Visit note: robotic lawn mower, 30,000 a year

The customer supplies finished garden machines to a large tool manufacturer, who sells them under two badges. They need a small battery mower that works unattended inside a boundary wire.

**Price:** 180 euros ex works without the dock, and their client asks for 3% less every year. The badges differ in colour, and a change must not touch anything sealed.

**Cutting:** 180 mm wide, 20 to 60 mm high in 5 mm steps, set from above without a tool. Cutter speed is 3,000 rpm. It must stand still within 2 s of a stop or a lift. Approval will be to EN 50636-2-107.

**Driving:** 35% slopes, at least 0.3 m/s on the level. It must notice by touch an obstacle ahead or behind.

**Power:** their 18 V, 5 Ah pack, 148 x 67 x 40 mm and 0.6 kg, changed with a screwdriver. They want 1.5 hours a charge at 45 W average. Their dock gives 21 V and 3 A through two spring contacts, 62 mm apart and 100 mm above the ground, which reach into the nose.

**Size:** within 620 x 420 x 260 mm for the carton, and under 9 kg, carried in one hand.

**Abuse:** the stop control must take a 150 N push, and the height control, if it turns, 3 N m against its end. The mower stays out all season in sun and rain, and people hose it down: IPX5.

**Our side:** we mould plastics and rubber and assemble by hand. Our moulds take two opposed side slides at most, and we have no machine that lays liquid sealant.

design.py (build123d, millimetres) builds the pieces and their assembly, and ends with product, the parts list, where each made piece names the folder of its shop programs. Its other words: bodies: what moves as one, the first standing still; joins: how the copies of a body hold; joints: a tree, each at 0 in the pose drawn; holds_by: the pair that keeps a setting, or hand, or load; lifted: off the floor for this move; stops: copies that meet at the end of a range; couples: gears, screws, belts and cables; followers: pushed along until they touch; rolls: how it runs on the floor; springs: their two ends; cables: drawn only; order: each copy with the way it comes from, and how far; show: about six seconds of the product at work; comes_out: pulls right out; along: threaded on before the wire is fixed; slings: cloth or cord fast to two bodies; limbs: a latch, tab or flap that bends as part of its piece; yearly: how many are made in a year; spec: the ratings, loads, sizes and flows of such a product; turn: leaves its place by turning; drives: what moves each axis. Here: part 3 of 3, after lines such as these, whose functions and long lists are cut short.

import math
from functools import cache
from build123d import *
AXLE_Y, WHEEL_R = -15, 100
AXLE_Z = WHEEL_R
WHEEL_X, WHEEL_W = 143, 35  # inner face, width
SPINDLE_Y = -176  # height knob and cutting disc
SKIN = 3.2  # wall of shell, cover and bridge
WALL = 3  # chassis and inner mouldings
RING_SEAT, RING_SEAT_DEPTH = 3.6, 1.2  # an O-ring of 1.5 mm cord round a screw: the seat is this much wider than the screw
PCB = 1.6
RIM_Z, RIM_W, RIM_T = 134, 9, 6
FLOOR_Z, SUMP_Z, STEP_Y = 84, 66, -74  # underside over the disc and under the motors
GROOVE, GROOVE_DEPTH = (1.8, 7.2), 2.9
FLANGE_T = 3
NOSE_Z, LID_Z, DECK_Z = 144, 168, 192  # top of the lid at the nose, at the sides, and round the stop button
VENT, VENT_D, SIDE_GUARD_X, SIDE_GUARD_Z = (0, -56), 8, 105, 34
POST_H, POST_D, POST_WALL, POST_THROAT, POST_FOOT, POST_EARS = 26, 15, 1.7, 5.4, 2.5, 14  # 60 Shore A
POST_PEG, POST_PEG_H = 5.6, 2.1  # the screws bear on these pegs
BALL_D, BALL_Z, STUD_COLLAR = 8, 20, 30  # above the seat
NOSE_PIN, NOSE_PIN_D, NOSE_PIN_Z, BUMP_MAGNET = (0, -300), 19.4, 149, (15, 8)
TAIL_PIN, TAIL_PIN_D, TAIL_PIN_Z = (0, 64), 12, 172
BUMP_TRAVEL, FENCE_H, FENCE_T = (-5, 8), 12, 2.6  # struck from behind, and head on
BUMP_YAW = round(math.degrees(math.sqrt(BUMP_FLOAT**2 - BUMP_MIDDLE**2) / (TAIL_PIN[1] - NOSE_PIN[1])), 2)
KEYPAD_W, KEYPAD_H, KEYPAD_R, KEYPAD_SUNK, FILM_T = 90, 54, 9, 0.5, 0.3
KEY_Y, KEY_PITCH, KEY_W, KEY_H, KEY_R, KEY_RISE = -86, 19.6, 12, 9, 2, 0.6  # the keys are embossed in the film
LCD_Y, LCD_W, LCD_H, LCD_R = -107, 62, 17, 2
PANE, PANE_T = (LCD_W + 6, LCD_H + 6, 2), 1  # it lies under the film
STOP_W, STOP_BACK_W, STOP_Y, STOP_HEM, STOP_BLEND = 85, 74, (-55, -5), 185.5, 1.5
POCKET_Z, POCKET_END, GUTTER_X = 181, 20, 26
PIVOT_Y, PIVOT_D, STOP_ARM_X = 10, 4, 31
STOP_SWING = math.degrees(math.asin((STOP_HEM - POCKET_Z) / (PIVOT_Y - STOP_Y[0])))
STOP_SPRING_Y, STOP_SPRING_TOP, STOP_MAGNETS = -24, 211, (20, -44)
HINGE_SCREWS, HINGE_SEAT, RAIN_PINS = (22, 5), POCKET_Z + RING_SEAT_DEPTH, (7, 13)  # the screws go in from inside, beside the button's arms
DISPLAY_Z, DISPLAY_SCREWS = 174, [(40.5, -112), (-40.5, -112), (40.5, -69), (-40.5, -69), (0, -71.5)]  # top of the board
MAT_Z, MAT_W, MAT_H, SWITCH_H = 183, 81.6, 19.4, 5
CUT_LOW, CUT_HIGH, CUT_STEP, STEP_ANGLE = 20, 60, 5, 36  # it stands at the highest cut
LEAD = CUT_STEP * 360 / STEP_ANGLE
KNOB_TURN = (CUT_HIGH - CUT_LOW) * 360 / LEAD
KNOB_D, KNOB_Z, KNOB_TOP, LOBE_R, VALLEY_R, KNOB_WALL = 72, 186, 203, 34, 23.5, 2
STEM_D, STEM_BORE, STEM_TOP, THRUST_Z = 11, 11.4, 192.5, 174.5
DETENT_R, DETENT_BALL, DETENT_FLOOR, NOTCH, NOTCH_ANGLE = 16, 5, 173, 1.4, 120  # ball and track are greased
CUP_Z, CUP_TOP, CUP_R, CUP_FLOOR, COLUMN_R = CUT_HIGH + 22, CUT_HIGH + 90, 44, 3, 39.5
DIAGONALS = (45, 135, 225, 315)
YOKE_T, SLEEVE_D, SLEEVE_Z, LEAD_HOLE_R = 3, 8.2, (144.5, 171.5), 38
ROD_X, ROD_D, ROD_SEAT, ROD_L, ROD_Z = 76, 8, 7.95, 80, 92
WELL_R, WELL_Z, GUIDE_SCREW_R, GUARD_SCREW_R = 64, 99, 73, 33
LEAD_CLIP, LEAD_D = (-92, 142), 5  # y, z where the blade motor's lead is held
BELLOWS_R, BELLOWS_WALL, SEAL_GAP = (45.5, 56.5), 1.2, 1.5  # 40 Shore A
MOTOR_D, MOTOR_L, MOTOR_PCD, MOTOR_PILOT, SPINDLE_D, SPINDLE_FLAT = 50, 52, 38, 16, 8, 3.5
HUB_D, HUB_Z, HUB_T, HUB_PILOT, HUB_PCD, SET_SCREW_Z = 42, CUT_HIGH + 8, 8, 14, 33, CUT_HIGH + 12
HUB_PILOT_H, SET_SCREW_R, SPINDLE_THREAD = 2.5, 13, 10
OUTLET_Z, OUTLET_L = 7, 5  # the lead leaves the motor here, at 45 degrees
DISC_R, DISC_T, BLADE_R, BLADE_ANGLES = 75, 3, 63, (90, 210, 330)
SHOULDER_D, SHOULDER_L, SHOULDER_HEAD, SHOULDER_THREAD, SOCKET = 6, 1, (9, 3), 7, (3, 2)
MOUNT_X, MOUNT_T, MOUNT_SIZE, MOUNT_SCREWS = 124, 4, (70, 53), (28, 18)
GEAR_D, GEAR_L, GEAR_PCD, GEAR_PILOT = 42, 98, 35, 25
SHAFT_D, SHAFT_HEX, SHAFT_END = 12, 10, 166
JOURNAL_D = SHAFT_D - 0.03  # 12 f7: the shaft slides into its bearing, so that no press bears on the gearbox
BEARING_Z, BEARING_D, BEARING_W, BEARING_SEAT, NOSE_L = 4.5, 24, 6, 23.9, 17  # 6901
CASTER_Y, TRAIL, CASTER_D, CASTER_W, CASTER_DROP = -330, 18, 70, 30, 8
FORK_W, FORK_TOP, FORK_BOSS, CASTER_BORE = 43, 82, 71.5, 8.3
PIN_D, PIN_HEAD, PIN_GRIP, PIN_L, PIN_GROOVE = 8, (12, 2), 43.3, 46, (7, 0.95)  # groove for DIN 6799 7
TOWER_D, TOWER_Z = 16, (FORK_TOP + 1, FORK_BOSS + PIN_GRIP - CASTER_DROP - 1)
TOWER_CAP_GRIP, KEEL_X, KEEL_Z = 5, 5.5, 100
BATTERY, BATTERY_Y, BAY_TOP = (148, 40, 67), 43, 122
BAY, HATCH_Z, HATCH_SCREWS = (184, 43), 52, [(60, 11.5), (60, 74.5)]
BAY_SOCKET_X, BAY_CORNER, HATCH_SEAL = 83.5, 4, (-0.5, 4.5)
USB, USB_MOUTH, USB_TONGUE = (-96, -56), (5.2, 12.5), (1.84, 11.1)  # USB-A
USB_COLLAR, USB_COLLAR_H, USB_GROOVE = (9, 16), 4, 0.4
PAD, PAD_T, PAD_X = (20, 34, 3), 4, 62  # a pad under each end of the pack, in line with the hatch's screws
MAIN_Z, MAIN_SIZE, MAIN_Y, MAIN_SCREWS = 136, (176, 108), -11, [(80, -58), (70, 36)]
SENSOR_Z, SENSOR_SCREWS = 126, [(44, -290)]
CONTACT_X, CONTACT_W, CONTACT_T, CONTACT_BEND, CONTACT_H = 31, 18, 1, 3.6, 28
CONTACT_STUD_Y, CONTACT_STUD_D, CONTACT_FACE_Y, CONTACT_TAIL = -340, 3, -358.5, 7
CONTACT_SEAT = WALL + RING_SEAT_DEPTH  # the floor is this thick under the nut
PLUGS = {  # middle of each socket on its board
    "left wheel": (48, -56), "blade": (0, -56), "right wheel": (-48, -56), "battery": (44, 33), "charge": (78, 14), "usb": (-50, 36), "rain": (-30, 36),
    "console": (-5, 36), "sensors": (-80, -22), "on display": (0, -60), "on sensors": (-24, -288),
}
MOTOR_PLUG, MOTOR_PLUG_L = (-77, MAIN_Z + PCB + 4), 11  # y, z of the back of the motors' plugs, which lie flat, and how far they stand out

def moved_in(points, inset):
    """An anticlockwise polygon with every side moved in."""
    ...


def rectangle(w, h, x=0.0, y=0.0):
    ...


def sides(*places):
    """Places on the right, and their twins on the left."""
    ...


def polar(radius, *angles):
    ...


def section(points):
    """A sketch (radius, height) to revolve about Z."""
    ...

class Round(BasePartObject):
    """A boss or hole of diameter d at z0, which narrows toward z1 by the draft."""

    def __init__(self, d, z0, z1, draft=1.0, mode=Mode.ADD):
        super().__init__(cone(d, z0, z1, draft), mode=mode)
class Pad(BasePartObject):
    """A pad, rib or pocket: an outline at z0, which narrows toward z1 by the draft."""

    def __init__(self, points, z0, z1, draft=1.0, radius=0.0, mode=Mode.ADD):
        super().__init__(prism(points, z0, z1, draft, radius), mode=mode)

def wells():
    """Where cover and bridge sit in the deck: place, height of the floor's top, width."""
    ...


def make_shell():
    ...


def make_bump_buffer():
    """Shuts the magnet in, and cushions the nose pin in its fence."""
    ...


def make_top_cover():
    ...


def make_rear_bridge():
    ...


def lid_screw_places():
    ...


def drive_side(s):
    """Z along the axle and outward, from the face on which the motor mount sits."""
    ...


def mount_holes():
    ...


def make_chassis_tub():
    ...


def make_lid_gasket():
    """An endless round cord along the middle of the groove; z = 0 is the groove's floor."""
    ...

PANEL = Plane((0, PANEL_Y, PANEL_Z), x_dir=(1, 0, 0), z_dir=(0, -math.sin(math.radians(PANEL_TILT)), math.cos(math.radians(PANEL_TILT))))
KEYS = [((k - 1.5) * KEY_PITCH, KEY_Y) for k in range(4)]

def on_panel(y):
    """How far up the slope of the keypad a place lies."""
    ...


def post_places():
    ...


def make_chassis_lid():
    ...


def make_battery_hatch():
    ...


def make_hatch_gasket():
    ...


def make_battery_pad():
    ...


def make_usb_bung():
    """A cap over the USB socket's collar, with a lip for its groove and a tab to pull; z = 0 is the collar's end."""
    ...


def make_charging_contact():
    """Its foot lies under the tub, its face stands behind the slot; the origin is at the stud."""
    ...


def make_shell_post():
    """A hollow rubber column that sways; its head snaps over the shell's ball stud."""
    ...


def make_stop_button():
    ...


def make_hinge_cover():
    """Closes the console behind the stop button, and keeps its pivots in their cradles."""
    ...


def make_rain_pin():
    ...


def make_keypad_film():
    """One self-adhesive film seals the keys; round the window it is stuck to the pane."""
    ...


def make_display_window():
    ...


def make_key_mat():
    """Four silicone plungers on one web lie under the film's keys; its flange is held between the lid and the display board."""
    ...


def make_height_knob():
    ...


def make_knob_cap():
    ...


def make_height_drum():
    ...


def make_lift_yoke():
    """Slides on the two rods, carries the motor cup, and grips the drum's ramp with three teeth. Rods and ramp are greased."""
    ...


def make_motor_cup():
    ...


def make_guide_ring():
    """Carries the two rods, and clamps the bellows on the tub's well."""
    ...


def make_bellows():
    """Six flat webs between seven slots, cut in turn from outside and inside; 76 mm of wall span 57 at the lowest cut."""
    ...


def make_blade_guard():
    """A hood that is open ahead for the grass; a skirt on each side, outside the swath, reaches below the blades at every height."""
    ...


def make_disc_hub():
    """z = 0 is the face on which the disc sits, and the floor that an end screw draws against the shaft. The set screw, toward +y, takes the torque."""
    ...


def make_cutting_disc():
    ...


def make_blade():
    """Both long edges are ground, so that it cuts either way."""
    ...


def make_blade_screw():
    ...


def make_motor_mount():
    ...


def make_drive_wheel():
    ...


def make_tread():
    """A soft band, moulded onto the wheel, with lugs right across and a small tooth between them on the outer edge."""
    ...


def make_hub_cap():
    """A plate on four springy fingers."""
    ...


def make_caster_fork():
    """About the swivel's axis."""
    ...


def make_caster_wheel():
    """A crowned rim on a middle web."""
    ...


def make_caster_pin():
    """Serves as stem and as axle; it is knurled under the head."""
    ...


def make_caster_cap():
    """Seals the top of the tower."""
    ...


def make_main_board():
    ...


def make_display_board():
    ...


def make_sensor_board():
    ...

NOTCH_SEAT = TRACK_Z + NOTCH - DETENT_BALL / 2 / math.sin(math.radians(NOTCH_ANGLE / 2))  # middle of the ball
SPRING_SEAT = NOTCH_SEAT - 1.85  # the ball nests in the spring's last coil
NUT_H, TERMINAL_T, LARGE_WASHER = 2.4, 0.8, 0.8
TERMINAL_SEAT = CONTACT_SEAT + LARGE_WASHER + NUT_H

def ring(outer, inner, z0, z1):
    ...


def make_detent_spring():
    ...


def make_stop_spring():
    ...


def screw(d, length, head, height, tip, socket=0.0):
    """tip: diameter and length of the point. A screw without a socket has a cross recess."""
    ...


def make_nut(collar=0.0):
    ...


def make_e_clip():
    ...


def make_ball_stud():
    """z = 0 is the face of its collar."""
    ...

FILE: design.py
def make_gearmotor_case():
    with BuildPart() as case:
        revolve(section([(0, -GEAR_L), (GEAR_D / 2 - 2, -GEAR_L), (GEAR_D / 2, 2 - GEAR_L), (GEAR_D / 2, -52), (GEAR_D / 2 - 1, -52), (GEAR_D / 2 - 1, -49), (GEAR_D / 2, -49), (GEAR_D / 2, 0), (GEAR_PILOT / 2, 0), (GEAR_PILOT / 2, 2), (0, 2)]), Axis.Z)
        Round(JOURNAL_D + 0.06, 2, -16, 0, Mode.SUBTRACT)
        Round(30, -10, -16, 0, Mode.SUBTRACT)
        with Locations(*polar(GEAR_PCD / 2, *DIAGONALS)):
            Round(3, 0, -8, 0, Mode.SUBTRACT)
    return case.part


def make_gearmotor_shaft():
    end = SHAFT_END - MOUNT_X
    with BuildPart() as shaft:
        Round(JOURNAL_D, -11, NOSE_L + 0.5, 0)
        Round(JOURNAL_D, NOSE_L + 0.5, NOSE_L + 3.5, 20)  # leads into bearing and seal
        Round(29, -10.05, -15.95, 0)
        with BuildSketch(Plane.XY.offset(NOSE_L)):
            RegularPolygon(SHAFT_HEX / 2, 6, major_radius=False)
        extrude(amount=end - NOSE_L)
        revolve(section([(SHAFT_HEX / 2 - 0.4, end), (SHAFT_D / 2, end - 2), (SHAFT_D / 2, end)]), Axis.Z, mode=Mode.SUBTRACT)
        Round(5, end, end - 12, 0, Mode.SUBTRACT)
    return shaft.part


def make_blade_motor_stator():
    with BuildPart() as stator:
        revolve(section([(0, MOTOR_L), (MOTOR_D / 2 - 3, MOTOR_L), (MOTOR_D / 2, MOTOR_L - 3), (MOTOR_D / 2, 0), (MOTOR_PILOT / 2 - 0.05, 0), (MOTOR_PILOT / 2 - 0.05, -2), (0, -2)]), Axis.Z)
        with Locations(Location((0, MOTOR_D / 2, OUTLET_Z), (-45, 0, 0))):
            Round(LEAD_D + 2.5, -4, OUTLET_L, 0)
        Round(SPINDLE_D + 0.06, -2, MOTOR_L - 3, 0, Mode.SUBTRACT)
        Round(27, 11, MOTOR_L - 13, 0, Mode.SUBTRACT)
        with PolarLocations(MOTOR_PCD / 2, 4):
            Round(4, 0, 9, 0, Mode.SUBTRACT)
    return stator.part


SPINDLE_END = HUB_Z - CUP_Z - CUP_FLOOR


def make_blade_motor_rotor():
    with BuildPart() as rotor:
        Round(SPINDLE_D, SPINDLE_END + 1.4, MOTOR_L - 4, 0)
        Round(SPINDLE_D, SPINDLE_END + 1.4, SPINDLE_END, 25)  # leads into the seal
        Round(26, 11.05, MOTOR_L - 13.05, 0)
        Pad(rectangle(10, 2, 0, SPINDLE_FLAT + 1), SPINDLE_END, SPINDLE_END + HUB_T - 0.5, 0, mode=Mode.SUBTRACT)
        Round(4, SPINDLE_END, SPINDLE_END + SPINDLE_THREAD, 0, Mode.SUBTRACT)
    return rotor.part


def lip_seal(bore, outer, width):
    with BuildPart() as seal:
        revolve(section([(bore / 2, 0), (outer / 2, 0), (outer / 2, width), (outer / 2 - 1.3, width), (outer / 2 - 1.3, 1.3), (bore / 2 + 1.3, 1.3), (bore / 2 + 1.3, width - 0.8), (bore / 2, width - 0.8)]), Axis.Z)
    return seal.part


def make_bush():
    with BuildPart() as bush:
        revolve(section([(PIN_D / 2 + 0.06, -8), (5.025, -8), (5.025, 0), (7.5, 0), (7.5, 1), (PIN_D / 2 + 0.06, 1)]), Axis.Z)
    return bush.part

def make_battery():
    with BuildPart() as battery:
        Box(*BATTERY, align=(Align.CENTER, Align.CENTER, Align.MAX))
        fillet(battery.edges().filter_by(Axis.X), 5)
    return battery.part


def panel_socket(mouth):
    """Snaps into a wall of the tub from below; z = 0 is the wall's underside."""
    with BuildPart() as socket:
        Pad(rectangle(9, 16), 0, 8, 0, 1)
        Pad(rectangle(12, 19), 0, -2, 0, 1)
        Pad(rectangle(9.8, 6), WALL, WALL + 3, 7)
        Pad(rectangle(*mouth), -2, 5, 0, 0.5, Mode.SUBTRACT)
    return socket.part


def make_usb_socket():
    """The collar has a groove for the bung's lip."""
    collar, end = rectangle(*USB_COLLAR), -2 - USB_COLLAR_H
    with BuildPart() as socket:
        Pad(moved_in(collar, USB_GROOVE), -2, end, 0, 2 - USB_GROOVE)
        Pad(collar, end + USB_COLLAR_H - 1.45, end, 0, 2)
        Pad(rectangle(*USB_MOUTH), end, 0, 0, 0.5, Mode.SUBTRACT)
        add(panel_socket(USB_MOUTH))
        Pad(rectangle(*USB_TONGUE, 1), end + 0.4, 6, 0)
    return socket.part


def make_vent():
    with BuildPart() as vent:
        revolve(section([(1.5, WALL + 3), (3.6, WALL + 3), (4.4, WALL + 0.5), (4.4, WALL), (4, WALL), (4, 0), (6.5, 0), (6.5, -3), (0, -3), (0, -1), (1.5, -1)]), Axis.Z)
    return vent.part


def make_ring_terminal():
    with BuildPart() as terminal:
        Round(6.4, 0, TERMINAL_T, 0)
        Pad(rectangle(3.4, 8, 0, 5), 0, TERMINAL_T, 0)
        Pad(rectangle(3.4, 6, 0, 9), 0, 3.2, 0)
        Round(3.2, 0, TERMINAL_T, 0, Mode.SUBTRACT)
    return terminal.part


def make_lcd():
    with BuildPart() as lcd:
        Pad(rectangle(LCD_W + 4, LCD_H + 4), 0, 9, 0, 1)
    return lcd.part


SPINDLE = Pos(0, SPINDLE_Y, 0)
CASTER = Pos(0, CASTER_Y, 0)
CASTER_AXLE = CASTER * Location(Plane((-FORK_W / 2, TRAIL, CASTER_D / 2), x_dir=(0, 0, 1), z_dir=(1, 0, 0)))
DOWN = Rot(180, 0, 0)

if __name__ == "__main__":
    drives = [drive_side(s) for s in (1, -1)]
    wheels = [place * Pos(0, 0, WHEEL_X - MOUNT_X) for place in drives]
    blades = [SPINDLE * Rot(0, 0, a) * Pos(BLADE_R, 0, CUT_HIGH) for a in BLADE_ANGLES]
    columns = [SPINDLE * Pos(x, y, 0) for x, y in polar(COLUMN_R, *DIAGONALS)]
    contacts = [Pos(x, y, FLOOR_Z) for x, y in sides((CONTACT_X, CONTACT_STUD_Y))]
    hatch_bosses = [Pos(x, y, HATCH_Z) for x, y in sides(*HATCH_SCREWS)]
    pins = [CASTER * Pos(0, 0, FORK_BOSS), CASTER_AXLE]
    post_ears = [place * Pos(x, 0, POST_PEG_H) for place in post_places() for x in (POST_EARS, -POST_EARS)]
    motor_holes = [SPINDLE * Pos(x, y, CUP_Z) for x, y in polar(MOTOR_PCD / 2, 0, 90, 180, 270)]
    gear_holes = [place * Pos(x, y, 0) for place in drives for x, y in polar(GEAR_PCD / 2, *DIAGONALS)]
    long, big, small = screw(3.9, 16, 7.4, 3.2, (0.8, 3.1)), screw(3.9, 13, 7.4, 3.2, (0.8, 3.1)), screw(2.9, 9.5, 5.5, 2.4, (0.6, 2.3))
    m4, cap_m3, button_m5 = screw(4, 10, 8, 3.1, (3.1, 0.5)), screw(3, 10, 5.5, 3, (2.4, 0.3), 2.5), screw(5, 12, 9.5, 2.75, (3.8, 0.6), 3)
    wheel, tread, hub_cap, mount, case, shaft = make_drive_wheel(), make_tread(), make_hub_cap(), make_motor_mount(), make_gearmotor_case(), make_gearmotor_shaft()
    inner_ring, outer_ring, shaft_seal, mount_seal = ring(16.3, SHAFT_D, 0, BEARING_W), ring(BEARING_D, 16.4, 0, BEARING_W), lip_seal(JOURNAL_D, BEARING_D + 0.1, 5), Torus(23, 1)
    seal_m3, seal_m4, large_washer, contact_stud, lock_nut = Torus(2.25, 0.75), Torus(2.75, 0.75), ring(9, 3.2, 0, LARGE_WASHER), ring(CONTACT_STUD_D, 0, 0, 15), make_nut(1.6)
    post, stud, blade, blade_screw, pin, clip, bush = make_shell_post(), make_ball_stud(), make_blade(), make_blade_screw(), make_caster_pin(), make_e_clip(), make_bush()
    insert, rod, magnet, washer, nut, terminal, contact, rain_pin = ring(5, 4, -8, 0), ring(ROD_D, 0, 0, ROD_L), ring(6, 0, 0, 3), ring(10, 5.3, 0, 1), make_nut(), make_ring_terminal(), make_charging_contact(), make_rain_pin()
    assembly = Compound(children=[
        make_chassis_tub(),  # Chassis tub-1
        Pos(0, 0, RIM_Z - GROOVE_DEPTH) * make_lid_gasket(),  # Lid gasket-1
        make_chassis_lid(),  # Chassis lid-1
        *[place * Pos(0, 0, RIM_Z + FLANGE_T) * big for place in lid_screw_places()],  # Lid screw
        Pos(*VENT, SUMP_Z) * make_vent(),  # Vent-1
        make_shell(),  # Shell-1
        make_top_cover(),  # Top cover-1
        make_rear_bridge(),  # Rear bridge-1
        *[Pos(*at, z - SKIN) * DOWN * big for at, z, _ in wells()[4:10]],  # Cover screw
        *[Pos(*at, z - SKIN) * DOWN * stud for at, z, _ in wells()[:4]],  # Ball stud
        Pos(*NOSE_PIN, NOSE_PIN_Z) * ring(BUMP_MAGNET[0], 0, 0, BUMP_MAGNET[1]),  # Bump magnet-1
        Pos(*NOSE_PIN) * make_bump_buffer(),  # Bump buffer-1
        *[place * post for place in post_places()],  # Shell post
        *[place * large_washer for place in post_ears],  # Post washer
        *[place * Pos(0, 0, LARGE_WASHER) * small for place in post_ears],  # Post screw
        make_stop_button(),  # Stop button-1
        Pos(0, STOP_SPRING_Y, POCKET_Z) * make_stop_spring(),  # Stop spring-1
        *[Pos(x, y, STOP_HEM) * magnet for x, y in sides(STOP_MAGNETS)],  # Stop magnet
        make_hinge_cover(),  # Hinge cover-1
        *[Pos(x, y, HINGE_SEAT - RING_SEAT_DEPTH / 2) * seal_m3 for x, y in sides(HINGE_SCREWS)],  # Hinge cover O-ring
        *[Pos(x, y, POCKET_Z - WALL) * DOWN * small for x, y in sides(HINGE_SCREWS)],  # Hinge cover screw
        *[Pos(x, y, DECK_Z + 0.5) * rain_pin for x, y in sides(RAIN_PINS)],  # Rain pin
        PANEL.location * Pos(0, 0, -KEYPAD_SUNK) * make_keypad_film(),  # Keypad film-1
        PANEL.location * Pos(0, on_panel(LCD_Y), -KEYPAD_SUNK - PANE_T) * make_display_window(),  # Display window-1
        make_key_mat(),  # Key mat-1
        Pos(0, 0, DISPLAY_Z - PCB) * make_display_board(),  # Display board-1
        Pos(0, LCD_Y, DISPLAY_Z) * make_lcd(),  # LCD-1
        *[Pos(x, y, DISPLAY_Z - PCB) * DOWN * small for x, y in DISPLAY_SCREWS],  # Display board screw
        Pos(0, 0, MAIN_Z) * make_main_board(),  # Main board-1
        *[Pos(x, y, MAIN_Z + PCB) * small for x, y in sides(*MAIN_SCREWS)],  # Main board screw
        Pos(0, 0, SENSOR_Z) * make_sensor_board(),  # Sensor board-1
        *[Pos(x, y, SENSOR_Z + PCB) * small for x, y in sides(*SENSOR_SCREWS)],  # Sensor board screw
        SPINDLE * make_height_knob(),  # Height knob-1
        SPINDLE * make_knob_cap(),  # Knob cap-1
        SPINDLE * Pos(0, 0, STEM_TOP + KNOB_WALL) * big,  # Knob screw-1
        SPINDLE * Pos(0, 0, KNOB_Z - 2) * Torus(STEM_D / 2 + 1, 1),  # Stem O-ring-1
        SPINDLE * Pos(0, DETENT_R, NOTCH_SEAT) * Sphere(DETENT_BALL / 2),  # Detent ball-1
        SPINDLE * Pos(0, DETENT_R, DETENT_FLOOR) * make_detent_spring(),  # Detent spring-1
        SPINDLE * make_height_drum(),  # Height drum-1
        SPINDLE * make_lift_yoke(),  # Lift yoke-1
        *[place * Pos(0, 0, CUP_TOP + YOKE_T) * big for place in columns],  # Yoke screw
        SPINDLE * make_motor_cup(),  # Motor cup-1
        SPINDLE * make_guide_ring(),  # Guide ring-1
        *[SPINDLE * Pos(x, y, ROD_Z) * rod for x, y in sides((ROD_X, 0))],  # Guide rod
        *[SPINDLE * Pos(x, y, WELL_Z + SEAL_GAP + 3) * big for x, y in polar(GUIDE_SCREW_R, *DIAGONALS)],  # Guide screw
        SPINDLE * make_bellows(),  # Bellows-1
        SPINDLE * make_blade_guard(),  # Blade guard-1
        *[SPINDLE * Pos(x, y, CUP_Z - SEAL_GAP - WALL) * DOWN * long for x, y in polar(GUARD_SCREW_R, *DIAGONALS)],  # Guard screw
        SPINDLE * Pos(0, 0, CUP_Z + CUP_FLOOR) * make_blade_motor_stator(),  # Blade motor stator-1
        SPINDLE * Pos(0, 0, CUP_Z + CUP_FLOOR) * make_blade_motor_rotor(),  # Blade motor rotor-1
        *[place * Pos(0, 0, CUP_FLOOR - RING_SEAT_DEPTH / 2) * seal_m4 for place in motor_holes],  # Blade motor O-ring
        *[place * DOWN * m4 for place in motor_holes],  # Blade motor screw, thread lock
        SPINDLE * Pos(0, 0, CUP_Z - 3.5) * lip_seal(SPINDLE_D, MOTOR_PILOT + 0.25, 4),  # Spindle seal-1
        SPINDLE * Pos(0, 0, HUB_Z) * make_disc_hub(),  # Disc hub-1
        SPINDLE * Pos(0, SPINDLE_FLAT + 8, SET_SCREW_Z) * Rot(-90, 0, 0) * ring(4, 0, -8, 0),  # Hub set screw, thread lock-1
        SPINDLE * Pos(0, 0, HUB_Z - HUB_PILOT_H) * DOWN * m4,  # Hub end screw, thread lock-1
        SPINDLE * make_cutting_disc(),  # Cutting disc-1
        *[SPINDLE * Pos(x, y, HUB_Z - DISC_T) * DOWN * m4 for x, y in polar(HUB_PCD / 2, 30, 150, 270)],  # Disc screw, thread lock
        *[place * Pos(0, 0, SHOULDER_L) * DOWN * insert for place in blades],  # Blade insert
        *[place * blade for place in blades],  # Blade
        *[place * DOWN * blade_screw for place in blades],  # Blade screw, thread lock
        *[place * mount for place in drives],  # Motor mount
        *[place * Pos(0, 0, 0.5) * mount_seal for place in drives],  # Mount O-ring
        *[place * Pos(x, y, MOUNT_T) * long for place in drives for x, y in mount_holes()],  # Mount screw
        *[place * case for place in drives],  # Wheel gearmotor
        *[place * shaft for place in drives],  # Wheel gearmotor shaft
        *[place * Pos(0, 0, RING_SEAT_DEPTH / 2) * seal_m3 for place in gear_holes],  # Gearmotor O-ring
        *[place * Pos(0, 0, MOUNT_T) * cap_m3 for place in gear_holes],  # Gearmotor screw, thread lock
        *[place * Pos(0, 0, BEARING_Z) * outer_ring for place in drives],  # Wheel bearing outer ring
        *[place * Pos(0, 0, BEARING_Z) * inner_ring for place in drives],  # Wheel bearing inner ring
        *[place * Pos(0, 0, NOSE_L - 0.5) * DOWN * shaft_seal for place in drives],  # Wheel shaft seal
        *[place * wheel for place in wheels],  # Drive wheel
        *[place * tread for place in wheels],  # Tread
        *[place * Pos(0, 0, SHAFT_END - WHEEL_X + 3) * washer for place in wheels],  # Wheel washer
        *[place * Pos(0, 0, SHAFT_END - WHEEL_X + 4) * button_m5 for place in wheels],  # Wheel screw, thread lock
        *[place * hub_cap for place in wheels],  # Hub cap
        CASTER * make_caster_fork(),  # Caster fork-1
        CASTER_AXLE * Pos(0, 0, FORK_W / 2) * make_caster_wheel(),  # Caster wheel-1
        *[place * pin for place in pins],  # Caster pin
        *[place * Pos(0, 0, PIN_GRIP) * clip for place in pins],  # Caster clip
        *[CASTER * place * bush for place in (Pos(0, 0, TOWER_Z[0]) * DOWN, Pos(0, 0, TOWER_Z[1]))],  # Caster bush
        pins[0] * Pos(0, 0, PIN_L) * magnet,  # Lift magnet-1
        CASTER * make_caster_cap(),  # Caster cap-1
        *[place * Pos(0, 0, RING_SEAT_DEPTH / 2) * seal_m3 for place in contacts],  # Contact O-ring
        *[place * contact for place in contacts],  # Charging contact
        *[place * Pos(0, 0, -CONTACT_T) * contact_stud for place in contacts],  # Contact stud
        *[place * Pos(0, 0, CONTACT_SEAT) * large_washer for place in contacts],  # Contact washer
        *[place * Pos(0, 0, TERMINAL_SEAT - NUT_H) * nut for place in contacts],  # Contact nut
        *[place * Pos(0, 0, TERMINAL_SEAT) * terminal for place in contacts],  # Ring terminal
        *[place * Pos(0, 0, TERMINAL_SEAT + TERMINAL_T) * lock_nut for place in contacts],  # Terminal nut
        Pos(0, BATTERY_Y, BAY_TOP) * make_battery(),  # Battery-1
        Pos(BAY_SOCKET_X, BATTERY_Y, BAY_TOP) * panel_socket((5.5, 13)),  # Battery socket-1
        Pos(*USB, SUMP_Z) * make_usb_socket(),  # USB socket-1
        Pos(*USB, SUMP_Z - 2 - USB_COLLAR_H) * make_usb_bung(),  # USB bung-1
        *[Pos(x, y, HATCH_Z) * make_battery_pad() for x, y in sides((PAD_X, BATTERY_Y))],  # Battery pad
        Pos(0, BATTERY_Y, HATCH_Z) * make_hatch_gasket(),  # Hatch gasket-1
        Pos(0, BATTERY_Y, HATCH_Z) * make_battery_hatch(),  # Battery hatch-1
        *[place * DOWN * insert for place in hatch_bosses],  # Hatch insert
        *[place * Pos(0, 0, -WALL) * DOWN * m4 for place in hatch_bosses],  # Hatch screw, nylon patch
    ])


# ================================================================ product
def copies(name, count, first=1):
    return [f"{name}-{k}" for k in range(first, first + count)]


def made(name, material, finish, **more):
    return {name: {"folder": name.split(",")[0].lower().replace(" ", "_"), "material": material, "finish": finish, **more}}


def bought(names, what, **more):
    return {name: {"bought": what, **more} for name in ([names] if isinstance(names, str) else names)}


def thread(male, d, pitch, start, end):
    return {"male": male, "d": d, "pitch": pitch, "from": list(start), "to": list(end)}


def put(names, way=None, travel=60, **more):
    return {"put": [names] if isinstance(names, str) else names, **({"from": list(way), "travel": travel} if way else {}), **more}


def cable(d, finish, *stations):
    """Stations: a point, a direction, and the body if it isn't the chassis."""
    return {"d": d, "finish": finish, "through": [[s[2] if len(s) > 2 else "chassis", list(s[0]), list(s[1])] for s in stations]}


def flat_cable(cores, step, *stations):
    """A row of cores, each a step beside the last."""
    return [cable(1.2, "white rubber", *((tuple(Vector(point) + Vector(step) * (k - (cores - 1) / 2)), way) for point, way in stations)) for k in range(cores)]


def plug(name):
    """The last stretch of a lead, down into its socket on the main board."""
    return (*PLUGS[name], MAIN_Z + PCB + 3), UNDER


UP, UNDER, AHEAD, BEHIND = (0, 0, 1), (0, 0, -1), (0, -1, 0), (0, 1, 0)
BLACK, CHARCOAL, WHITE = "#1c1c1e plastic", "#35353b plastic", "#f4f4f6 plastic"
STAINLESS = dict(material="stainless steel 304", finish="stainless steel")
GEARMOTOR = "brushless gear motor 42 mm with three planet stages, 18 V 15 W, 3300 rpm, 100:1, 2.5 N m, with Hall encoder"
BLADE_MOTOR = "brushless motor 50 x 52, 18 V 55 W, 3000 rpm, 0.18 N m, two ball bearings, shaft with flat and M4 end thread, with Hall encoder"
SIDES = (("left", 1, 1), ("right", 2, -1))  # the mower's own left is +x


def wheel_drive_steps(k, s):
    out = (s, 0, 0)
    unit = [
        put(f"Motor mount-{k}"),
        put([f"Wheel bearing outer ring-{k}", f"Wheel bearing inner ring-{k}"], out, 50),  # pressed by its outer ring, with the bare mount flat on the anvil
        put(copies("Gearmotor O-ring", 4, 4 * k - 3), (-s, 0, 0), 20),
        put([f"Wheel gearmotor-{k}", f"Wheel gearmotor shaft-{k}"], (-s, 0, 0), 50),  # by hand, with retaining compound on the bearing's seat
        put(copies("Gearmotor screw, thread lock", 4, 4 * k - 3), out, 30),
        put(f"Wheel shaft seal-{k}", out, 50),  # over a fitting sleeve on the hexagon
        put(f"Mount O-ring-{k}", (-s, 0, 0), 110),
    ]
    return [{"group": f"wheel drive {k}", "steps": unit}, put(f"@wheel drive {k}", out, 110), put(copies("Mount screw", 4, 4 * k - 3), out, 30)]


def wheel_steps(k, s):
    out = (s, 0, 0)
    return [
        {"group": f"wheel {k}", "steps": [put(f"Drive wheel-{k}"), put(f"Tread-{k}", (-s, 0, 0), 40)]},
        put(f"@wheel {k}", out, 40),
        put(f"Wheel washer-{k}", out, 20),
        put(f"Wheel screw, thread lock-{k}", out, 30),
        put(f"Hub cap-{k}", out, 20),
    ]


def flat_plug(name):
    """The last stretch of a motor's lead, through its plug into the socket."""
    x, (y, z) = PLUGS[name][0], MOTOR_PLUG
    return ((x, y, z), BEHIND), ((x, y + MOTOR_PLUG_L, z), BEHIND)


def wheel_motor_lead(name, s):
    x, (y, z) = PLUGS[name][0], MOTOR_PLUG
    return cable(LEAD_D, "black rubber", ((s * (MOUNT_X - GEAR_L), AXLE_Y, AXLE_Z), (-s, 0, 0)), ((s * 8, AXLE_Y - 19, AXLE_Z), AHEAD), ((s * 26, y + 18, 103), (s * 0.7, -0.7, 0.1)), ((x - s * 6, y - 2, 107), (s * 0.4, -0.9, 0.2)), ((x, y - 18, z - 17), UP), *flat_plug(name))


def blade_motor_lead():
    """It rises between the cup's wall and the drum, and loops from the yoke's keyhole to the fork on the tub."""
    out, y, unit = OUTLET_L / math.sqrt(2), SPINDLE_Y + LEAD_HOLE_R, "cutting unit"
    outlet = (0, SPINDLE_Y + MOTOR_D / 2 + out, CUP_Z + CUP_FLOOR + OUTLET_Z + out)
    return cable(LEAD_D, "black rubber", (outlet, (0, 1, 1), unit), ((0, y - 0.2, 118), UP, unit), ((0, y, CUP_TOP), UP, unit), ((0, y + 16, 166), BEHIND, unit), ((0, *LEAD_CLIP), BEHIND), *flat_plug("blade"))


def charge_lead(s, finish):
    x, y = PLUGS["charge"]
    run, z = 94 + 2 * s, FLOOR_Z + TERMINAL_SEAT + 1.8
    over_keels = [((s * CONTACT_X, -318, z + 2), (0, 0.9, 0.4)), ((45, -306, 101), (0.9, 0.4, 0)) if s > 0 else ((0, -290, KEEL_Z + 4), (0.9, 0.4, 0))]
    return cable(2, finish, ((s * CONTACT_X, CONTACT_STUD_Y + 12, z), BEHIND), *over_keels, ((run, -250, 110), BEHIND), ((run, -100, 122), BEHIND), ((run, -20, 148), BEHIND), ((x + 8, y + 2 * s, 156), (-1, 0, 0)), ((x, y + 2 * s, MAIN_Z + PCB + 3), UNDER))


def rain_lead(s):
    x, y = PLUGS["rain"]
    return cable(1.3, "blue rubber", ((s * RAIN_PINS[0], RAIN_PINS[1], DECK_Z - 17.5), UNDER), ((-14, 0, 165 - s), (-0.6, -0.8, 0)), ((-36, -32, 163 - s), (-1, 0, 0)), ((-48, -8, 160 - s), BEHIND), ((x + s, y - 9, 152 - s), BEHIND), ((x + s, y, MAIN_Z + PCB + 3), UNDER))


product = {
    "name": "Robotic lawn mower",
    "yearly": 30000,
    "pieces": {
        **made("Shell", "ASA", CHARCOAL),
        **made("Top cover", "ASA", WHITE),
        **made("Rear bridge", "ASA", CHARCOAL),
        **made("Chassis tub", "ASA", BLACK),
        **made("Chassis lid", "ASA", CHARCOAL),
        **made("Lid gasket", "silicone", "white rubber"),
        **made("Battery hatch", "ASA", BLACK),
        **made("Hatch gasket", "foam", "black foam"),  # self-adhesive closed-cell EPDM foam
        **made("Battery pad", "foam", "dark grey foam"),
        **made("USB bung", "TPE", "black rubber"),
        **made("Charging contact", "phosphor bronze", "nickel"),
        **made("Shell post", "rubber EPDM", "black rubber"),
        **made("Bump buffer", "TPE", "black rubber"),
        **made("Stop button", "ASA", "#d0202e plastic"),
        **made("Stop spring", "stainless steel 304", "stainless steel"),
        **made("Hinge cover", "ASA", CHARCOAL),
        **made("Rain pin", "stainless steel 304", "stainless steel"),
        **made("Keypad film", "PC", "#3c4048 plastic"),
        **made("Display window", "PC", "clear"),
        **made("Key mat", "silicone", "#4a4e57 rubber"),
        **made("Height knob", "ASA", WHITE),
        **made("Knob cap", "ASA", WHITE),
        **made("Detent spring", "stainless steel 304", "stainless steel"),
        **made("Height drum", "acetal (POM)", BLACK),
        **made("Lift yoke", "PA6-GF30", "#77797d plastic"),
        **made("Motor cup", "PA6-GF30", BLACK),
        **made("Guide ring", "PA6-GF30", BLACK),
        **made("Bellows", "rubber EPDM", "black rubber"),
        **made("Blade guard", "PP", BLACK),
        **made("Disc hub", "aluminium 6061-T6", "aluminium", threads=[*(thread(False, 4, 0.7, (x, y, 0), (x, y, HUB_T)) for x, y in polar(HUB_PCD / 2, 30, 150, 270)), thread(False, 4, 0.7, (0, SET_SCREW_R, SET_SCREW_Z - HUB_Z), (0, SPINDLE_D / 2, SET_SCREW_Z - HUB_Z))]),
        **made("Cutting disc", "PA6-GF30", BLACK),
        **made("Blade", "stainless steel 420", "stainless steel"),
        **made("Blade screw, thread lock", "stainless steel 304", "stainless steel", threads=[thread(True, 4, 0.7, (0, 0, -SHOULDER_L - 0.7), (0, 0, -SHOULDER_L - SHOULDER_THREAD))]),
        **made("Motor mount", "PA6-GF30", BLACK),
        **made("Drive wheel", "PP", "#26262a plastic"),
        **made("Tread", "TPE", "black rubber"),
        **made("Hub cap", "PP", "#26262a plastic"),
        **made("Caster fork", "PA6-GF30", BLACK),
        **made("Caster wheel", "PP", BLACK),
        **made("Caster pin", "stainless steel 304", "stainless steel"),
        **made("Caster cap", "TPE", "black rubber"),
        **made("Main board", "FR4", "green"),
        **made("Display board", "FR4", "green"),
        **made("Sensor board", "FR4", "green"),
        **bought(["Lid screw", "Cover screw", "Knob screw", "Yoke screw", "Guide screw"], "TAPPING 3.9x13", **STAINLESS),
        **bought(["Guard screw", "Mount screw"], "TAPPING 3.9x16", **STAINLESS),
        **bought(["Post screw", "Hinge cover screw", "Display board screw", "Main board screw", "Sensor board screw"], "TAPPING 2.9x9.5", **STAINLESS),
        **bought(["Blade motor screw, thread lock", "Hub end screw, thread lock", "Disc screw, thread lock", "Hatch screw, nylon patch"], "ISO7045 M4x10", **STAINLESS),
        **bought("Gearmotor screw, thread lock", "ISO4762 M3x10", **STAINLESS),
        **bought("Wheel screw, thread lock", "ISO7380 M5x12", **STAINLESS),
        **bought("Wheel washer", "ISO7089 M5", **STAINLESS),
        **bought(["Post washer", "Contact washer"], "large washer ISO 7093 M3, 3.2 x 9 x 0.8", **STAINLESS),
        **bought("Contact stud", "STUD M3x15", **STAINLESS),
        **bought("Contact nut", "ISO4032 M3", **STAINLESS),
        **bought("Terminal nut", "ISO10511 M3", **STAINLESS),
        **bought("Hub set screw, thread lock", "ISO4026 M4x8", **STAINLESS),
        **bought(["Blade insert", "Hatch insert"], "INSERT M4x8"),
        **bought("Guide rod", "ISO2338 8x80", **STAINLESS),
        **bought("Caster clip", "DIN6799 7", **STAINLESS),
        **bought(["Wheel bearing outer ring", "Wheel bearing inner ring"], "BEARING 6901"),
        **bought("Mount O-ring", "ORING 44x2"),
        **bought(["Contact O-ring", "Gearmotor O-ring", "Hinge cover O-ring"], "ORING 3x1.5"),
        **bought("Blade motor O-ring", "ORING 4x1.5"),
        **bought("Stem O-ring", "ORING 11x2"),
        **bought("Detent ball", "BALL 5", **STAINLESS),
        **bought(["Stop magnet", "Lift magnet"], "MAGNET 6x3"),
        **bought("Bump magnet", "MAGNET {}x{}".format(*BUMP_MAGNET)),
        **bought("Ball stud", "ball stud 8 mm with thread-forming shank 3.9 x 13", **STAINLESS, threads=[thread(True, 3.9, -1.75, (0, 0, 0), (0, 0, -13))]),
        **bought("Wheel shaft seal", "radial lip seal 12 x 24 x 5 with dust lip", material="rubber NBR", finish="black rubber", grams=3),
        **bought("Spindle seal", "radial lip seal 8 x 16 x 4 with dust lip", material="rubber NBR", finish="black rubber", grams=1),
        **bought("Caster bush", "flanged plain bearing 8 x 10 x 9", material="acetal (POM)", finish="#d8d2a8 plastic"),
        **bought("Wheel gearmotor", GEARMOTOR, material="steel", finish="zinc steel", grams=490, threads=[thread(False, 3, 0.5, (x, y, 0), (x, y, -8)) for x, y in polar(GEAR_PCD / 2, *DIAGONALS)]),
        **bought("Wheel gearmotor shaft", GEARMOTOR, material="steel", finish="steel", grams=60, threads=[thread(False, 5, 0.8, (0, 0, SHAFT_END - MOUNT_X), (0, 0, SHAFT_END - MOUNT_X - 12))]),
        **bought("Blade motor stator", BLADE_MOTOR, material="steel", finish="zinc steel", grams=330, threads=[thread(False, 4, 0.7, (x, y, 0), (x, y, 9)) for x, y in polar(MOTOR_PCD / 2, 0, 90, 180, 270)]),
        **bought("Blade motor rotor", BLADE_MOTOR, material="steel", finish="steel", grams=120, threads=[thread(False, 4, 0.7, (0, 0, SPINDLE_END), (0, 0, SPINDLE_END + SPINDLE_THREAD))]),
        **bought("Battery", "lithium-ion battery pack 5S2P, 18 V 5 Ah (sold as 20 V, 21 V full), with protection board and thermistor", material="ABS", finish="#2a5db0 plastic", grams=600),
        **bought("Battery socket", "snap-in panel socket, 3 poles, keyed, 30 V 15 A", material="PA6", finish="yellow plastic", grams=4),
        **bought("USB socket", "sealed snap-in panel socket USB-A, 5 V", material="PA6", finish=BLACK, grams=4),
        **bought("LCD", "LCD module 66 x 21 with backlight and serial driver, 3.3 V", material="glass", finish="#aab5a0 plastic", grams=16),
        **bought("Vent", "snap-in membrane vent 8 mm, IP67", material="PA6", finish="grey plastic", grams=1),
        **bought("Ring terminal", "crimp ring terminal M3", material="copper", finish="tin", grams=1),
    },
    "bodies": {
        "chassis": ["Chassis tub-1"],
        "shell": ["Shell-1", "Top cover-1", "Rear bridge-1", "Bump magnet-1", "Bump buffer-1", *copies("Cover screw", 6), *copies("Ball stud", 4)],
        **{f"{side} wheel": [f"{name}-{k}" for name in ("Drive wheel", "Tread", "Hub cap", "Wheel washer", "Wheel screw, thread lock", "Wheel gearmotor shaft", "Wheel bearing inner ring")] for side, k, _ in SIDES},
        "knob": ["Height knob-1", "Knob cap-1", "Knob screw-1", "Height drum-1"],
        "detent": ["Detent ball-1"],
        "cutting unit": ["Lift yoke-1", "Motor cup-1", "Blade guard-1", "Blade motor stator-1", "Spindle seal-1", *copies("Yoke screw", 4), *copies("Guard screw", 4), *copies("Blade motor O-ring", 4), *copies("Blade motor screw, thread lock", 4)],
        "disc": ["Blade motor rotor-1", "Disc hub-1", "Hub set screw, thread lock-1", "Hub end screw, thread lock-1", "Cutting disc-1", *copies("Disc screw, thread lock", 3), *copies("Blade insert", 3), *copies("Blade screw, thread lock", 3)],
        **{f"blade {k}": [f"Blade-{k}"] for k in (1, 2, 3)},
        "caster": ["Caster fork-1", "Lift magnet-1", *copies("Caster pin", 2), *copies("Caster clip", 2)],
        "caster wheel": ["Caster wheel-1"],
        "stop button": ["Stop button-1", *copies("Stop magnet", 2)],
        "bung": ["USB bung-1"],
    },
    "joins": [
        *([name, "Chassis tub-1", "press"] for name in copies("Hatch insert", 4)),  # knurled and set with heat
        *([name, "Chassis tub-1", "press"] for name in (*copies("Caster bush", 2), "Caster cap-1")),
        *([f"Contact stud-{k}", f"Charging contact-{k}", "press"] for k in (1, 2)),  # self-clinching; the flush head is not drawn
        *([name, "Chassis tub-1", "snap"] for name in ("Vent-1", "Battery socket-1", "USB socket-1")),
        *([name, "Chassis lid-1", "glue"] for name in copies("Rain pin", 2)),
        *([name, "Guide ring-1", "press"] for name in copies("Guide rod", 2)),
        *([name, "Cutting disc-1", "press"] for name in copies("Blade insert", 3)),  # knurled and set with heat
        *([name, "Caster fork-1", "press"] for name in copies("Caster pin", 2)),
        *([f"{a}-{k}", f"{b}-{k}", how] for k in (1, 2) for a, b, how in (
            ("Wheel bearing outer ring", "Motor mount", "press"), ("Wheel shaft seal", "Motor mount", "press"),
            ("Wheel bearing inner ring", "Wheel gearmotor shaft", "glue"),  # a medium-strength anaerobic retaining compound keeps the ring from creeping
            ("Tread", "Drive wheel", "overmould"), ("Hub cap", "Drive wheel", "snap"), ("Caster clip", "Caster pin", "snap"))),
        *([f"Ball stud-{k}", f"Shell post-{k}", "snap"] for k in (1, 2, 3, 4)),
        ["Spindle seal-1", "Motor cup-1", "press"],
        ["Knob cap-1", "Height knob-1", "snap"],
        ["Keypad film-1", "Chassis lid-1", "glue"],
        ["Display window-1", "Chassis lid-1", "glue"],
        ["LCD-1", "Display board-1", "solder"],
        *([name, "Battery hatch-1", "glue"] for name in copies("Battery pad", 2)),
        ["Hatch gasket-1", "Battery hatch-1", "glue"],
        *([name, "Stop button-1", "glue"] for name in copies("Stop magnet", 2)),  # south pole down; the mower doesn't run with one reversed
        ["Bump magnet-1", "Shell-1", "glue"],
        ["Bump buffer-1", "Shell-1", "press"],
        ["Lift magnet-1", "Caster pin-1", "glue"],
    ],
    "joints": [
        *({"name": f"{side} wheel", "type": "hinge", "on": "chassis", "moves": f"{side} wheel", "at": [s * MOUNT_X, AXLE_Y, AXLE_Z], "axis": [1, 0, 0]} for side, _, s in SIDES),
        {"name": "knob", "type": "hinge", "on": "chassis", "moves": "knob", "at": [0, SPINDLE_Y, KNOB_Z], "axis": [0, 0, 1], "range": [-KNOB_TURN, 0], "holds_by": ["Detent ball-1", "Height knob-1"]},
        {"name": "detent", "type": "slide", "on": "chassis", "moves": "detent", "at": [0, SPINDLE_Y + DETENT_R, NOTCH_SEAT], "axis": [0, 0, 1], "range": [-1.2, 0]},
        {"name": "cutting height", "type": "slide", "on": "chassis", "moves": "cutting unit", "at": [0, SPINDLE_Y, CUP_TOP], "axis": [0, 0, 1], "range": [CUT_LOW - CUT_HIGH, 0]},
        {"name": "disc", "type": "hinge", "on": "cutting unit", "moves": "disc", "at": [0, SPINDLE_Y, CUP_Z], "axis": [0, 0, 1]},
        *({"name": f"blade {k}", "type": "hinge", "on": "disc", "moves": f"blade {k}", "at": [x, SPINDLE_Y + y, CUT_HIGH], "axis": [0, 0, 1]} for k, (x, y) in enumerate(polar(BLADE_R, *BLADE_ANGLES), 1)),
        {"name": "caster", "type": "turn-slide", "on": "chassis", "moves": "caster", "at": [0, CASTER_Y, FORK_TOP], "axis": [0, 0, 1], "range": {"slide": [-CASTER_DROP, 0], "turn": [-180, 180]}, "lifted": True},
        {"name": "caster wheel", "type": "hinge", "on": "caster", "moves": "caster wheel", "at": [0, CASTER_Y + TRAIL, CASTER_D / 2], "axis": [1, 0, 0]},
        {"name": "stop", "type": "hinge", "on": "chassis", "moves": "stop button", "at": [0, PIVOT_Y, STOP_HEM], "axis": [1, 0, 0], "range": [0, round(STOP_SWING, 1)]},
        {"name": "bung", "type": "slide", "on": "chassis", "moves": "bung", "at": [*USB, SUMP_Z], "axis": [0, 0, -1], "range": [0, 12], "comes_out": True, "holds_by": ["USB bung-1", "USB socket-1"]},
        # the shell slides and yaws about its tail pin; it also rocks a little on its rubber posts
        {"name": "bump", "type": "turn-slide", "on": "chassis", "moves": "shell", "at": [*TAIL_PIN, LID_Z + FENCE_H - 3], "axis": [0, 1, 0], "about": [0, 0, 1], "range": {"slide": list(BUMP_TRAVEL), "turn": [-BUMP_YAW, BUMP_YAW]}},
    ],
    "stops": [
        {"joint": "knob", "at": 0, "between": ["Height drum-1", "Chassis lid-1"]},
        {"joint": "knob", "at": -KNOB_TURN, "between": ["Height drum-1", "Chassis lid-1"]},
        *({"joint": joint, "at": end, "between": ["Bump buffer-1", "Chassis lid-1"]} for joint, ends in (("bump.slide", BUMP_TRAVEL), ("bump.turn", (-BUMP_YAW, BUMP_YAW))) for end in ends),
        {"joint": "stop", "at": 0, "between": ["Stop button-1", "Hinge cover-1"]},
        {"joint": "stop", "at": round(STOP_SWING, 1), "between": ["Stop button-1", "Chassis lid-1"]},
    ],

    "couples": [{"follows": "cutting height", "drive": "knob", "ratio": LEAD / 360, "left": True, "between": ["Lift yoke-1", "Height drum-1"]}],
    "followers": [{"joint": "detent", "between": ["Detent ball-1", "Height knob-1"], "toward": 1}],
    "springs": [
        {"copy": "Stop spring-1", "from": ["chassis", [0, STOP_SPRING_Y, POCKET_Z]], "to": ["stop button", [0, STOP_SPRING_Y, STOP_SPRING_TOP]]},
        {"copy": "Detent spring-1", "from": ["chassis", [0, SPINDLE_Y + DETENT_R, DETENT_FLOOR]], "to": ["detent", [0, SPINDLE_Y + DETENT_R, SPRING_SEAT]]},
        # rubber columns that bend sideways and hold the shell by its ball studs
        *({"copy": f"Shell post-{k}", "from": ["chassis", list(place.position)], "to": ["shell", list(place.position + (0, 0, BALL_Z))]} for k, place in enumerate(post_places(), 1)),
    ],
    "limbs": [
        {"name": f"key {k}", "of": "Key mat-1", "box": [[x - KEY_W / 2 - 0.5, y - KEY_H / 2 - 0.5, DISPLAY_Z + SWITCH_H], [x + KEY_W / 2 + 0.5, y + KEY_H / 2 + 0.5, 196]], "at": [x, y + KEY_H / 2 + 0.5, MAT_Z], "axis": [1, 0, 0], "range": [0, 6]}
        for k, (x, y) in enumerate(KEYS, 1)
    ],
    "slings": [["Bellows-1", "chassis", "cutting unit"]],  # a rubber bellows that unfolds and never comes taut
    "drives": [
        *({"joint": f"{side} wheel", "by": [f"Wheel gearmotor-{k}", f"Wheel gearmotor shaft-{k}"], "rated": 2.5, "peak": 4.5, "speed": 198} for side, k, _ in SIDES),
        {"joint": "disc", "by": ["Blade motor stator-1", "Blade motor rotor-1"], "rated": 0.18, "peak": 0.36, "speed": 18000},
    ],
    "rolls": {"along": [0, -1, 0], "wheels": [["left wheel", "Tread-1"], ["right wheel", "Tread-2"], ["caster wheel", "Caster wheel-1"]]},
    # Supply: the battery, 15 to 21 V, 10 A fuse, feeds the three bridges. Battery and dock each reach a load switch through a diode; behind it a step-down converter gives 5 V 1 A
    # for the Hall sensors, and regulators 3.3 V 0.5 A for the logic and 12 V for the gates. The power key or the dock closes the switch, and the controller holds it or lets go.
    # Switched off, the gates have no supply, and the pack gives under 0.1 mA.
    # Charging: dock, 21 V 3 A -> contacts -> two leads -> J2, fuse, charge switch and diode -> battery. A resistor round the switch wakes a pack that has cut off.
    # Wheel motors, 1.3 A, 2.4 A at peak: six MOSFETs each behind U3 to U5 and U7 to U9, one lead each with three phases and five Hall wires, to J3 and J4.
    # Blade motor, 3.5 A, 7 A at peak: six MOSFETs behind U11 to U13, a like lead with a loop for the 40 mm of travel, to J5. Each leg has its own PWM and enable line.
    # Stop button: two channels on the display board, each with its own magnet, Hall sensor and window; flat cable to J6. A field that is too strong (pressed), too weak or reversed means stop.
    # Either channel, through the gate U2, turns every high side off. The controller pulses the low sides, by the speed, to brake with 7 A at most in under a second, and stays stopped until it is started again.
    # Bump: two Hall sensors under the shell's magnet; their sum tells ahead from behind, their difference left from right. Lift: the caster's magnet, the tilt sensor, and wheels that run without load.
    # The lid's leads and the battery's are long enough to be unplugged from outside. The plugs on the leads, and the sleeves on the rain pins, are not drawn
    # Keys and LCD: the console's flat cable. Boundary coils, lift and bump sensors: sensor board, flat cable to J7. Rain pins: J8. USB: J9.
    "cables": [
        *(wheel_motor_lead(f"{side} wheel", s) for side, _, s in SIDES),
        blade_motor_lead(),
        cable(4.5, "red rubber", ((BATTERY[0] / 2, BATTERY_Y - 12, 106), (1, 0, 0)), ((BAY_SOCKET_X + 4, BATTERY_Y - 14, 90), UNDER), ((BAY_SOCKET_X + 2, BATTERY_Y, 62), BEHIND), ((BAY_SOCKET_X, BATTERY_Y + 14, 80), UP),
              ((BAY_SOCKET_X, BATTERY_Y, BAY_TOP - 6), UP), ((BAY_SOCKET_X, BATTERY_Y, BAY_TOP + 4), UP)),
        cable(4.5, "red rubber", ((BAY_SOCKET_X, BATTERY_Y + 5, BAY_TOP + 8), UP), ((BAY_SOCKET_X - 6, BATTERY_Y + 9, 148), (-0.5, 0, 0.9)), ((58, 42, 160), (-0.8, -0.6, 0)), plug("battery")),
        cable(3, "grey rubber", ((*USB, SUMP_Z + 8), UP), ((-101, -52, 115), (0, 0.3, 1)), ((-99, 0, 150), BEHIND), ((-66, 30, 158), (0.9, 0.4, 0)), plug("usb")),
        charge_lead(1, "red rubber"),
        charge_lead(-1, "black rubber"),
        *flat_cable(7, (0.9, 0.9, 0), ((*PLUGS["on sensors"], SENSOR_Z + PCB + 3), UP), ((-24, -278, 138), BEHIND), ((-55, -256, 124), (-0.8, 0.6, 0)), ((-94, -210, 120), BEHIND), ((-94, -110, 124), BEHIND), ((-95, -50, 146), BEHIND), ((-88, -24, 154), (1, 0, 0)), plug("sensors")),
        *flat_cable(12, (1.27, 0, 0), ((*PLUGS["on display"], DISPLAY_Z - PCB - 3), UNDER), ((0, -54, 164), BEHIND), ((22, 14, 165), BEHIND), ((22, 18, 161), UNDER), ((22, 14, 157), AHEAD),
                    ((22, -28, 157), AHEAD), ((22, -32, 153), UNDER), ((22, -28, 149), BEHIND), ((-5, 29, 149), BEHIND), plug("console")),
        rain_lead(1),
        rain_lead(-1),
    ],
    "order": [
        put("Chassis tub-1"),
        put([*copies("Hatch insert", 4), "Vent-1", "Caster bush-1"], UNDER, 30),
        put(["Battery socket-1", "USB socket-1"], UNDER, 90),
        put(["USB bung-1", *copies("Contact O-ring", 2)], UNDER, 30),
        put("Caster bush-2", UP),
        *({"group": f"contact {k}", "steps": [put(f"Charging contact-{k}"), put(f"Contact stud-{k}", UNDER, 20)]} for k in (1, 2)),
        *(put(f"@contact {k}", UNDER, 40) for k in (1, 2)),
        put(copies("Contact washer", 2), UP),
        put(copies("Contact nut", 2), UP),
        put(copies("Ring terminal", 2), UP),
        put(copies("Terminal nut", 2), UP),
        {"group": "cutting unit", "steps": [
            put("Motor cup-1"),
            put(["Spindle seal-1", *copies("Blade motor O-ring", 4)], UP, 80),
            put(["Blade motor stator-1", "Blade motor rotor-1"], UP, 95),
            put(copies("Blade motor screw, thread lock", 4), UNDER, 30),
            put("Disc hub-1", UNDER, 30),
            put("Hub end screw, thread lock-1", UNDER, 30),
            put("Hub set screw, thread lock-1", BEHIND, 50),
            put("Bellows-1", UNDER, 45),
            put("Guide ring-1", UP, 70),
            put(copies("Guide rod", 2), UP, 30),
            put("Lift yoke-1", UP, 70),  # the motor's plug passes its open middle
            put(copies("Yoke screw", 4), UP, 40),
            put("Height drum-1", path=[[0, 0, 48], [0, 0, 30]], lead=-LEAD, at=[0, SPINDLE_Y, 0]),
        ]},
        put("@cutting unit", UP, 80),  # the jig holds it at the highest cut until the knob is on
        put(copies("Guide screw", 4), UP),
        put("Blade guard-1", UNDER, 40),
        put(copies("Guard screw", 4), UNDER, 40),
        *(step for _, k, s in SIDES for step in wheel_drive_steps(k, s)),
        {"group": "caster", "steps": [put("Caster fork-1"), put("Caster pin-1", UNDER, 100), put("Caster wheel-1", UNDER, 60), put("Caster pin-2", (-1, 0, 0)), put("Caster clip-2", UNDER, 20)]},
        put("@caster", UNDER, 50),
        put("Caster clip-1", path=[[-14, 0, 0], [0, 0, 40]]),
        put("Lift magnet-1", UP, 30),
        put("Caster cap-1", UP, 45),
        put(["Main board-1", "Sensor board-1"], UP),
        put([*copies("Main board screw", 4), *copies("Sensor board screw", 2)], UP, 30),
        {"group": "display", "steps": [put("Display board-1"), put("LCD-1", UP, 20)]},
        {"group": "stop", "steps": [put("Stop button-1"), put(copies("Stop magnet", 2), UNDER, 20)]},
        {"group": "lid", "steps": [
            put("Chassis lid-1"),
            put("Key mat-1", UNDER, 70),
            put("@display", UNDER, 60),
            put(copies("Display board screw", len(DISPLAY_SCREWS)), UNDER, 60),
            put("Display window-1", UP, 20),
            put("Keypad film-1", tuple(PANEL.z_dir), 20),
            put([*copies("Rain pin", 2), "Stop spring-1", *copies("Hinge cover O-ring", 2), *copies("Shell post", 4)], UP, 40),
            put(copies("Post washer", 8), UP, 50),
            put(copies("Post screw", 8), UP, 50),
            put("@stop", UP, 40),
            put("Hinge cover-1", UP, 45),
            put(copies("Hinge cover screw", 2), UNDER, 60),
        ]},
        put("Lid gasket-1", UP, 70),
        put("@lid", UP, 80),
        put(copies("Lid screw", 14), UP, 70),
        put(["Stem O-ring-1", "Detent spring-1"], UP, 30),
        put("Detent ball-1", UP, 30),
        put("Height knob-1", UP, 30),
        put("Knob screw-1", UP, 30),
        put("Knob cap-1", UP, 20),
        {"group": "disc", "steps": [put("Cutting disc-1"), put(copies("Blade insert", 3), UNDER, 20), put(copies("Blade", 3), UNDER, 20), put(copies("Blade screw, thread lock", 3), UNDER, 20)]},
        put("@disc", UNDER, 40),
        put(copies("Disc screw, thread lock", 3), UNDER, 30),
        *(step for _, k, s in SIDES for step in wheel_steps(k, s)),
        {"group": "shell", "steps": [put("Shell-1"), put("Bump magnet-1", UNDER, 150), put("Bump buffer-1", UNDER, 150), put("Top cover-1", UP, 70), put("Rear bridge-1", UP, 40), put([*copies("Cover screw", 6), *copies("Ball stud", 4)], UNDER, 180)]},
        put("@shell", UP, 200),
        put("Battery-1", UNDER, 80),
        {"group": "hatch", "steps": [put("Battery hatch-1"), put(["Hatch gasket-1", *copies("Battery pad", 2)], UP, 20)]},
        put("@hatch", UNDER, 30),
        put(copies("Hatch screw, nylon patch", 4), UNDER, 30),
    ],
    "show": [
        {"move": {"knob": -180}, "seconds": 1.5},
        {"move": {"roll": 500, "disc": 3600}, "seconds": 2.5, "steady": True},
        {"move": {"bump.slide": BUMP_TRAVEL[1]}, "seconds": 0.3},
        {"move": {"roll": 300, "disc": 5400, "bump.slide": 0, "caster.turn": 180}, "seconds": 1.4},
        {"move": {"bump.turn": BUMP_YAW}, "seconds": 0.3},
        {"move": {"bump.turn": 0}, "seconds": 0.3},
        {"move": {"stop": round(STOP_SWING, 1)}, "seconds": 0.4},
    ],
    "spec": {
        "size": [378, 549, 232], "grams": 7500, "volts": 18, "watts": 45, "run_hours": 1.5, "use": "outdoor, wet", "rpm": 3000,
        "ip": 45,
        "work": [{"drive": "knob", "by": "hand", "out": "cutting height", "travel": CUT_HIGH - CUT_LOW, "newtons": 8}],
        "loads": [{"on": "Stop button-1", "newtons": 150, "way": list(UNDER)}, {"joint": "knob", "newton_metres": 3}, *({"joint": f"{side} wheel", "newton_metres": 4.5} for side, _, _ in SIDES)],
    },
}
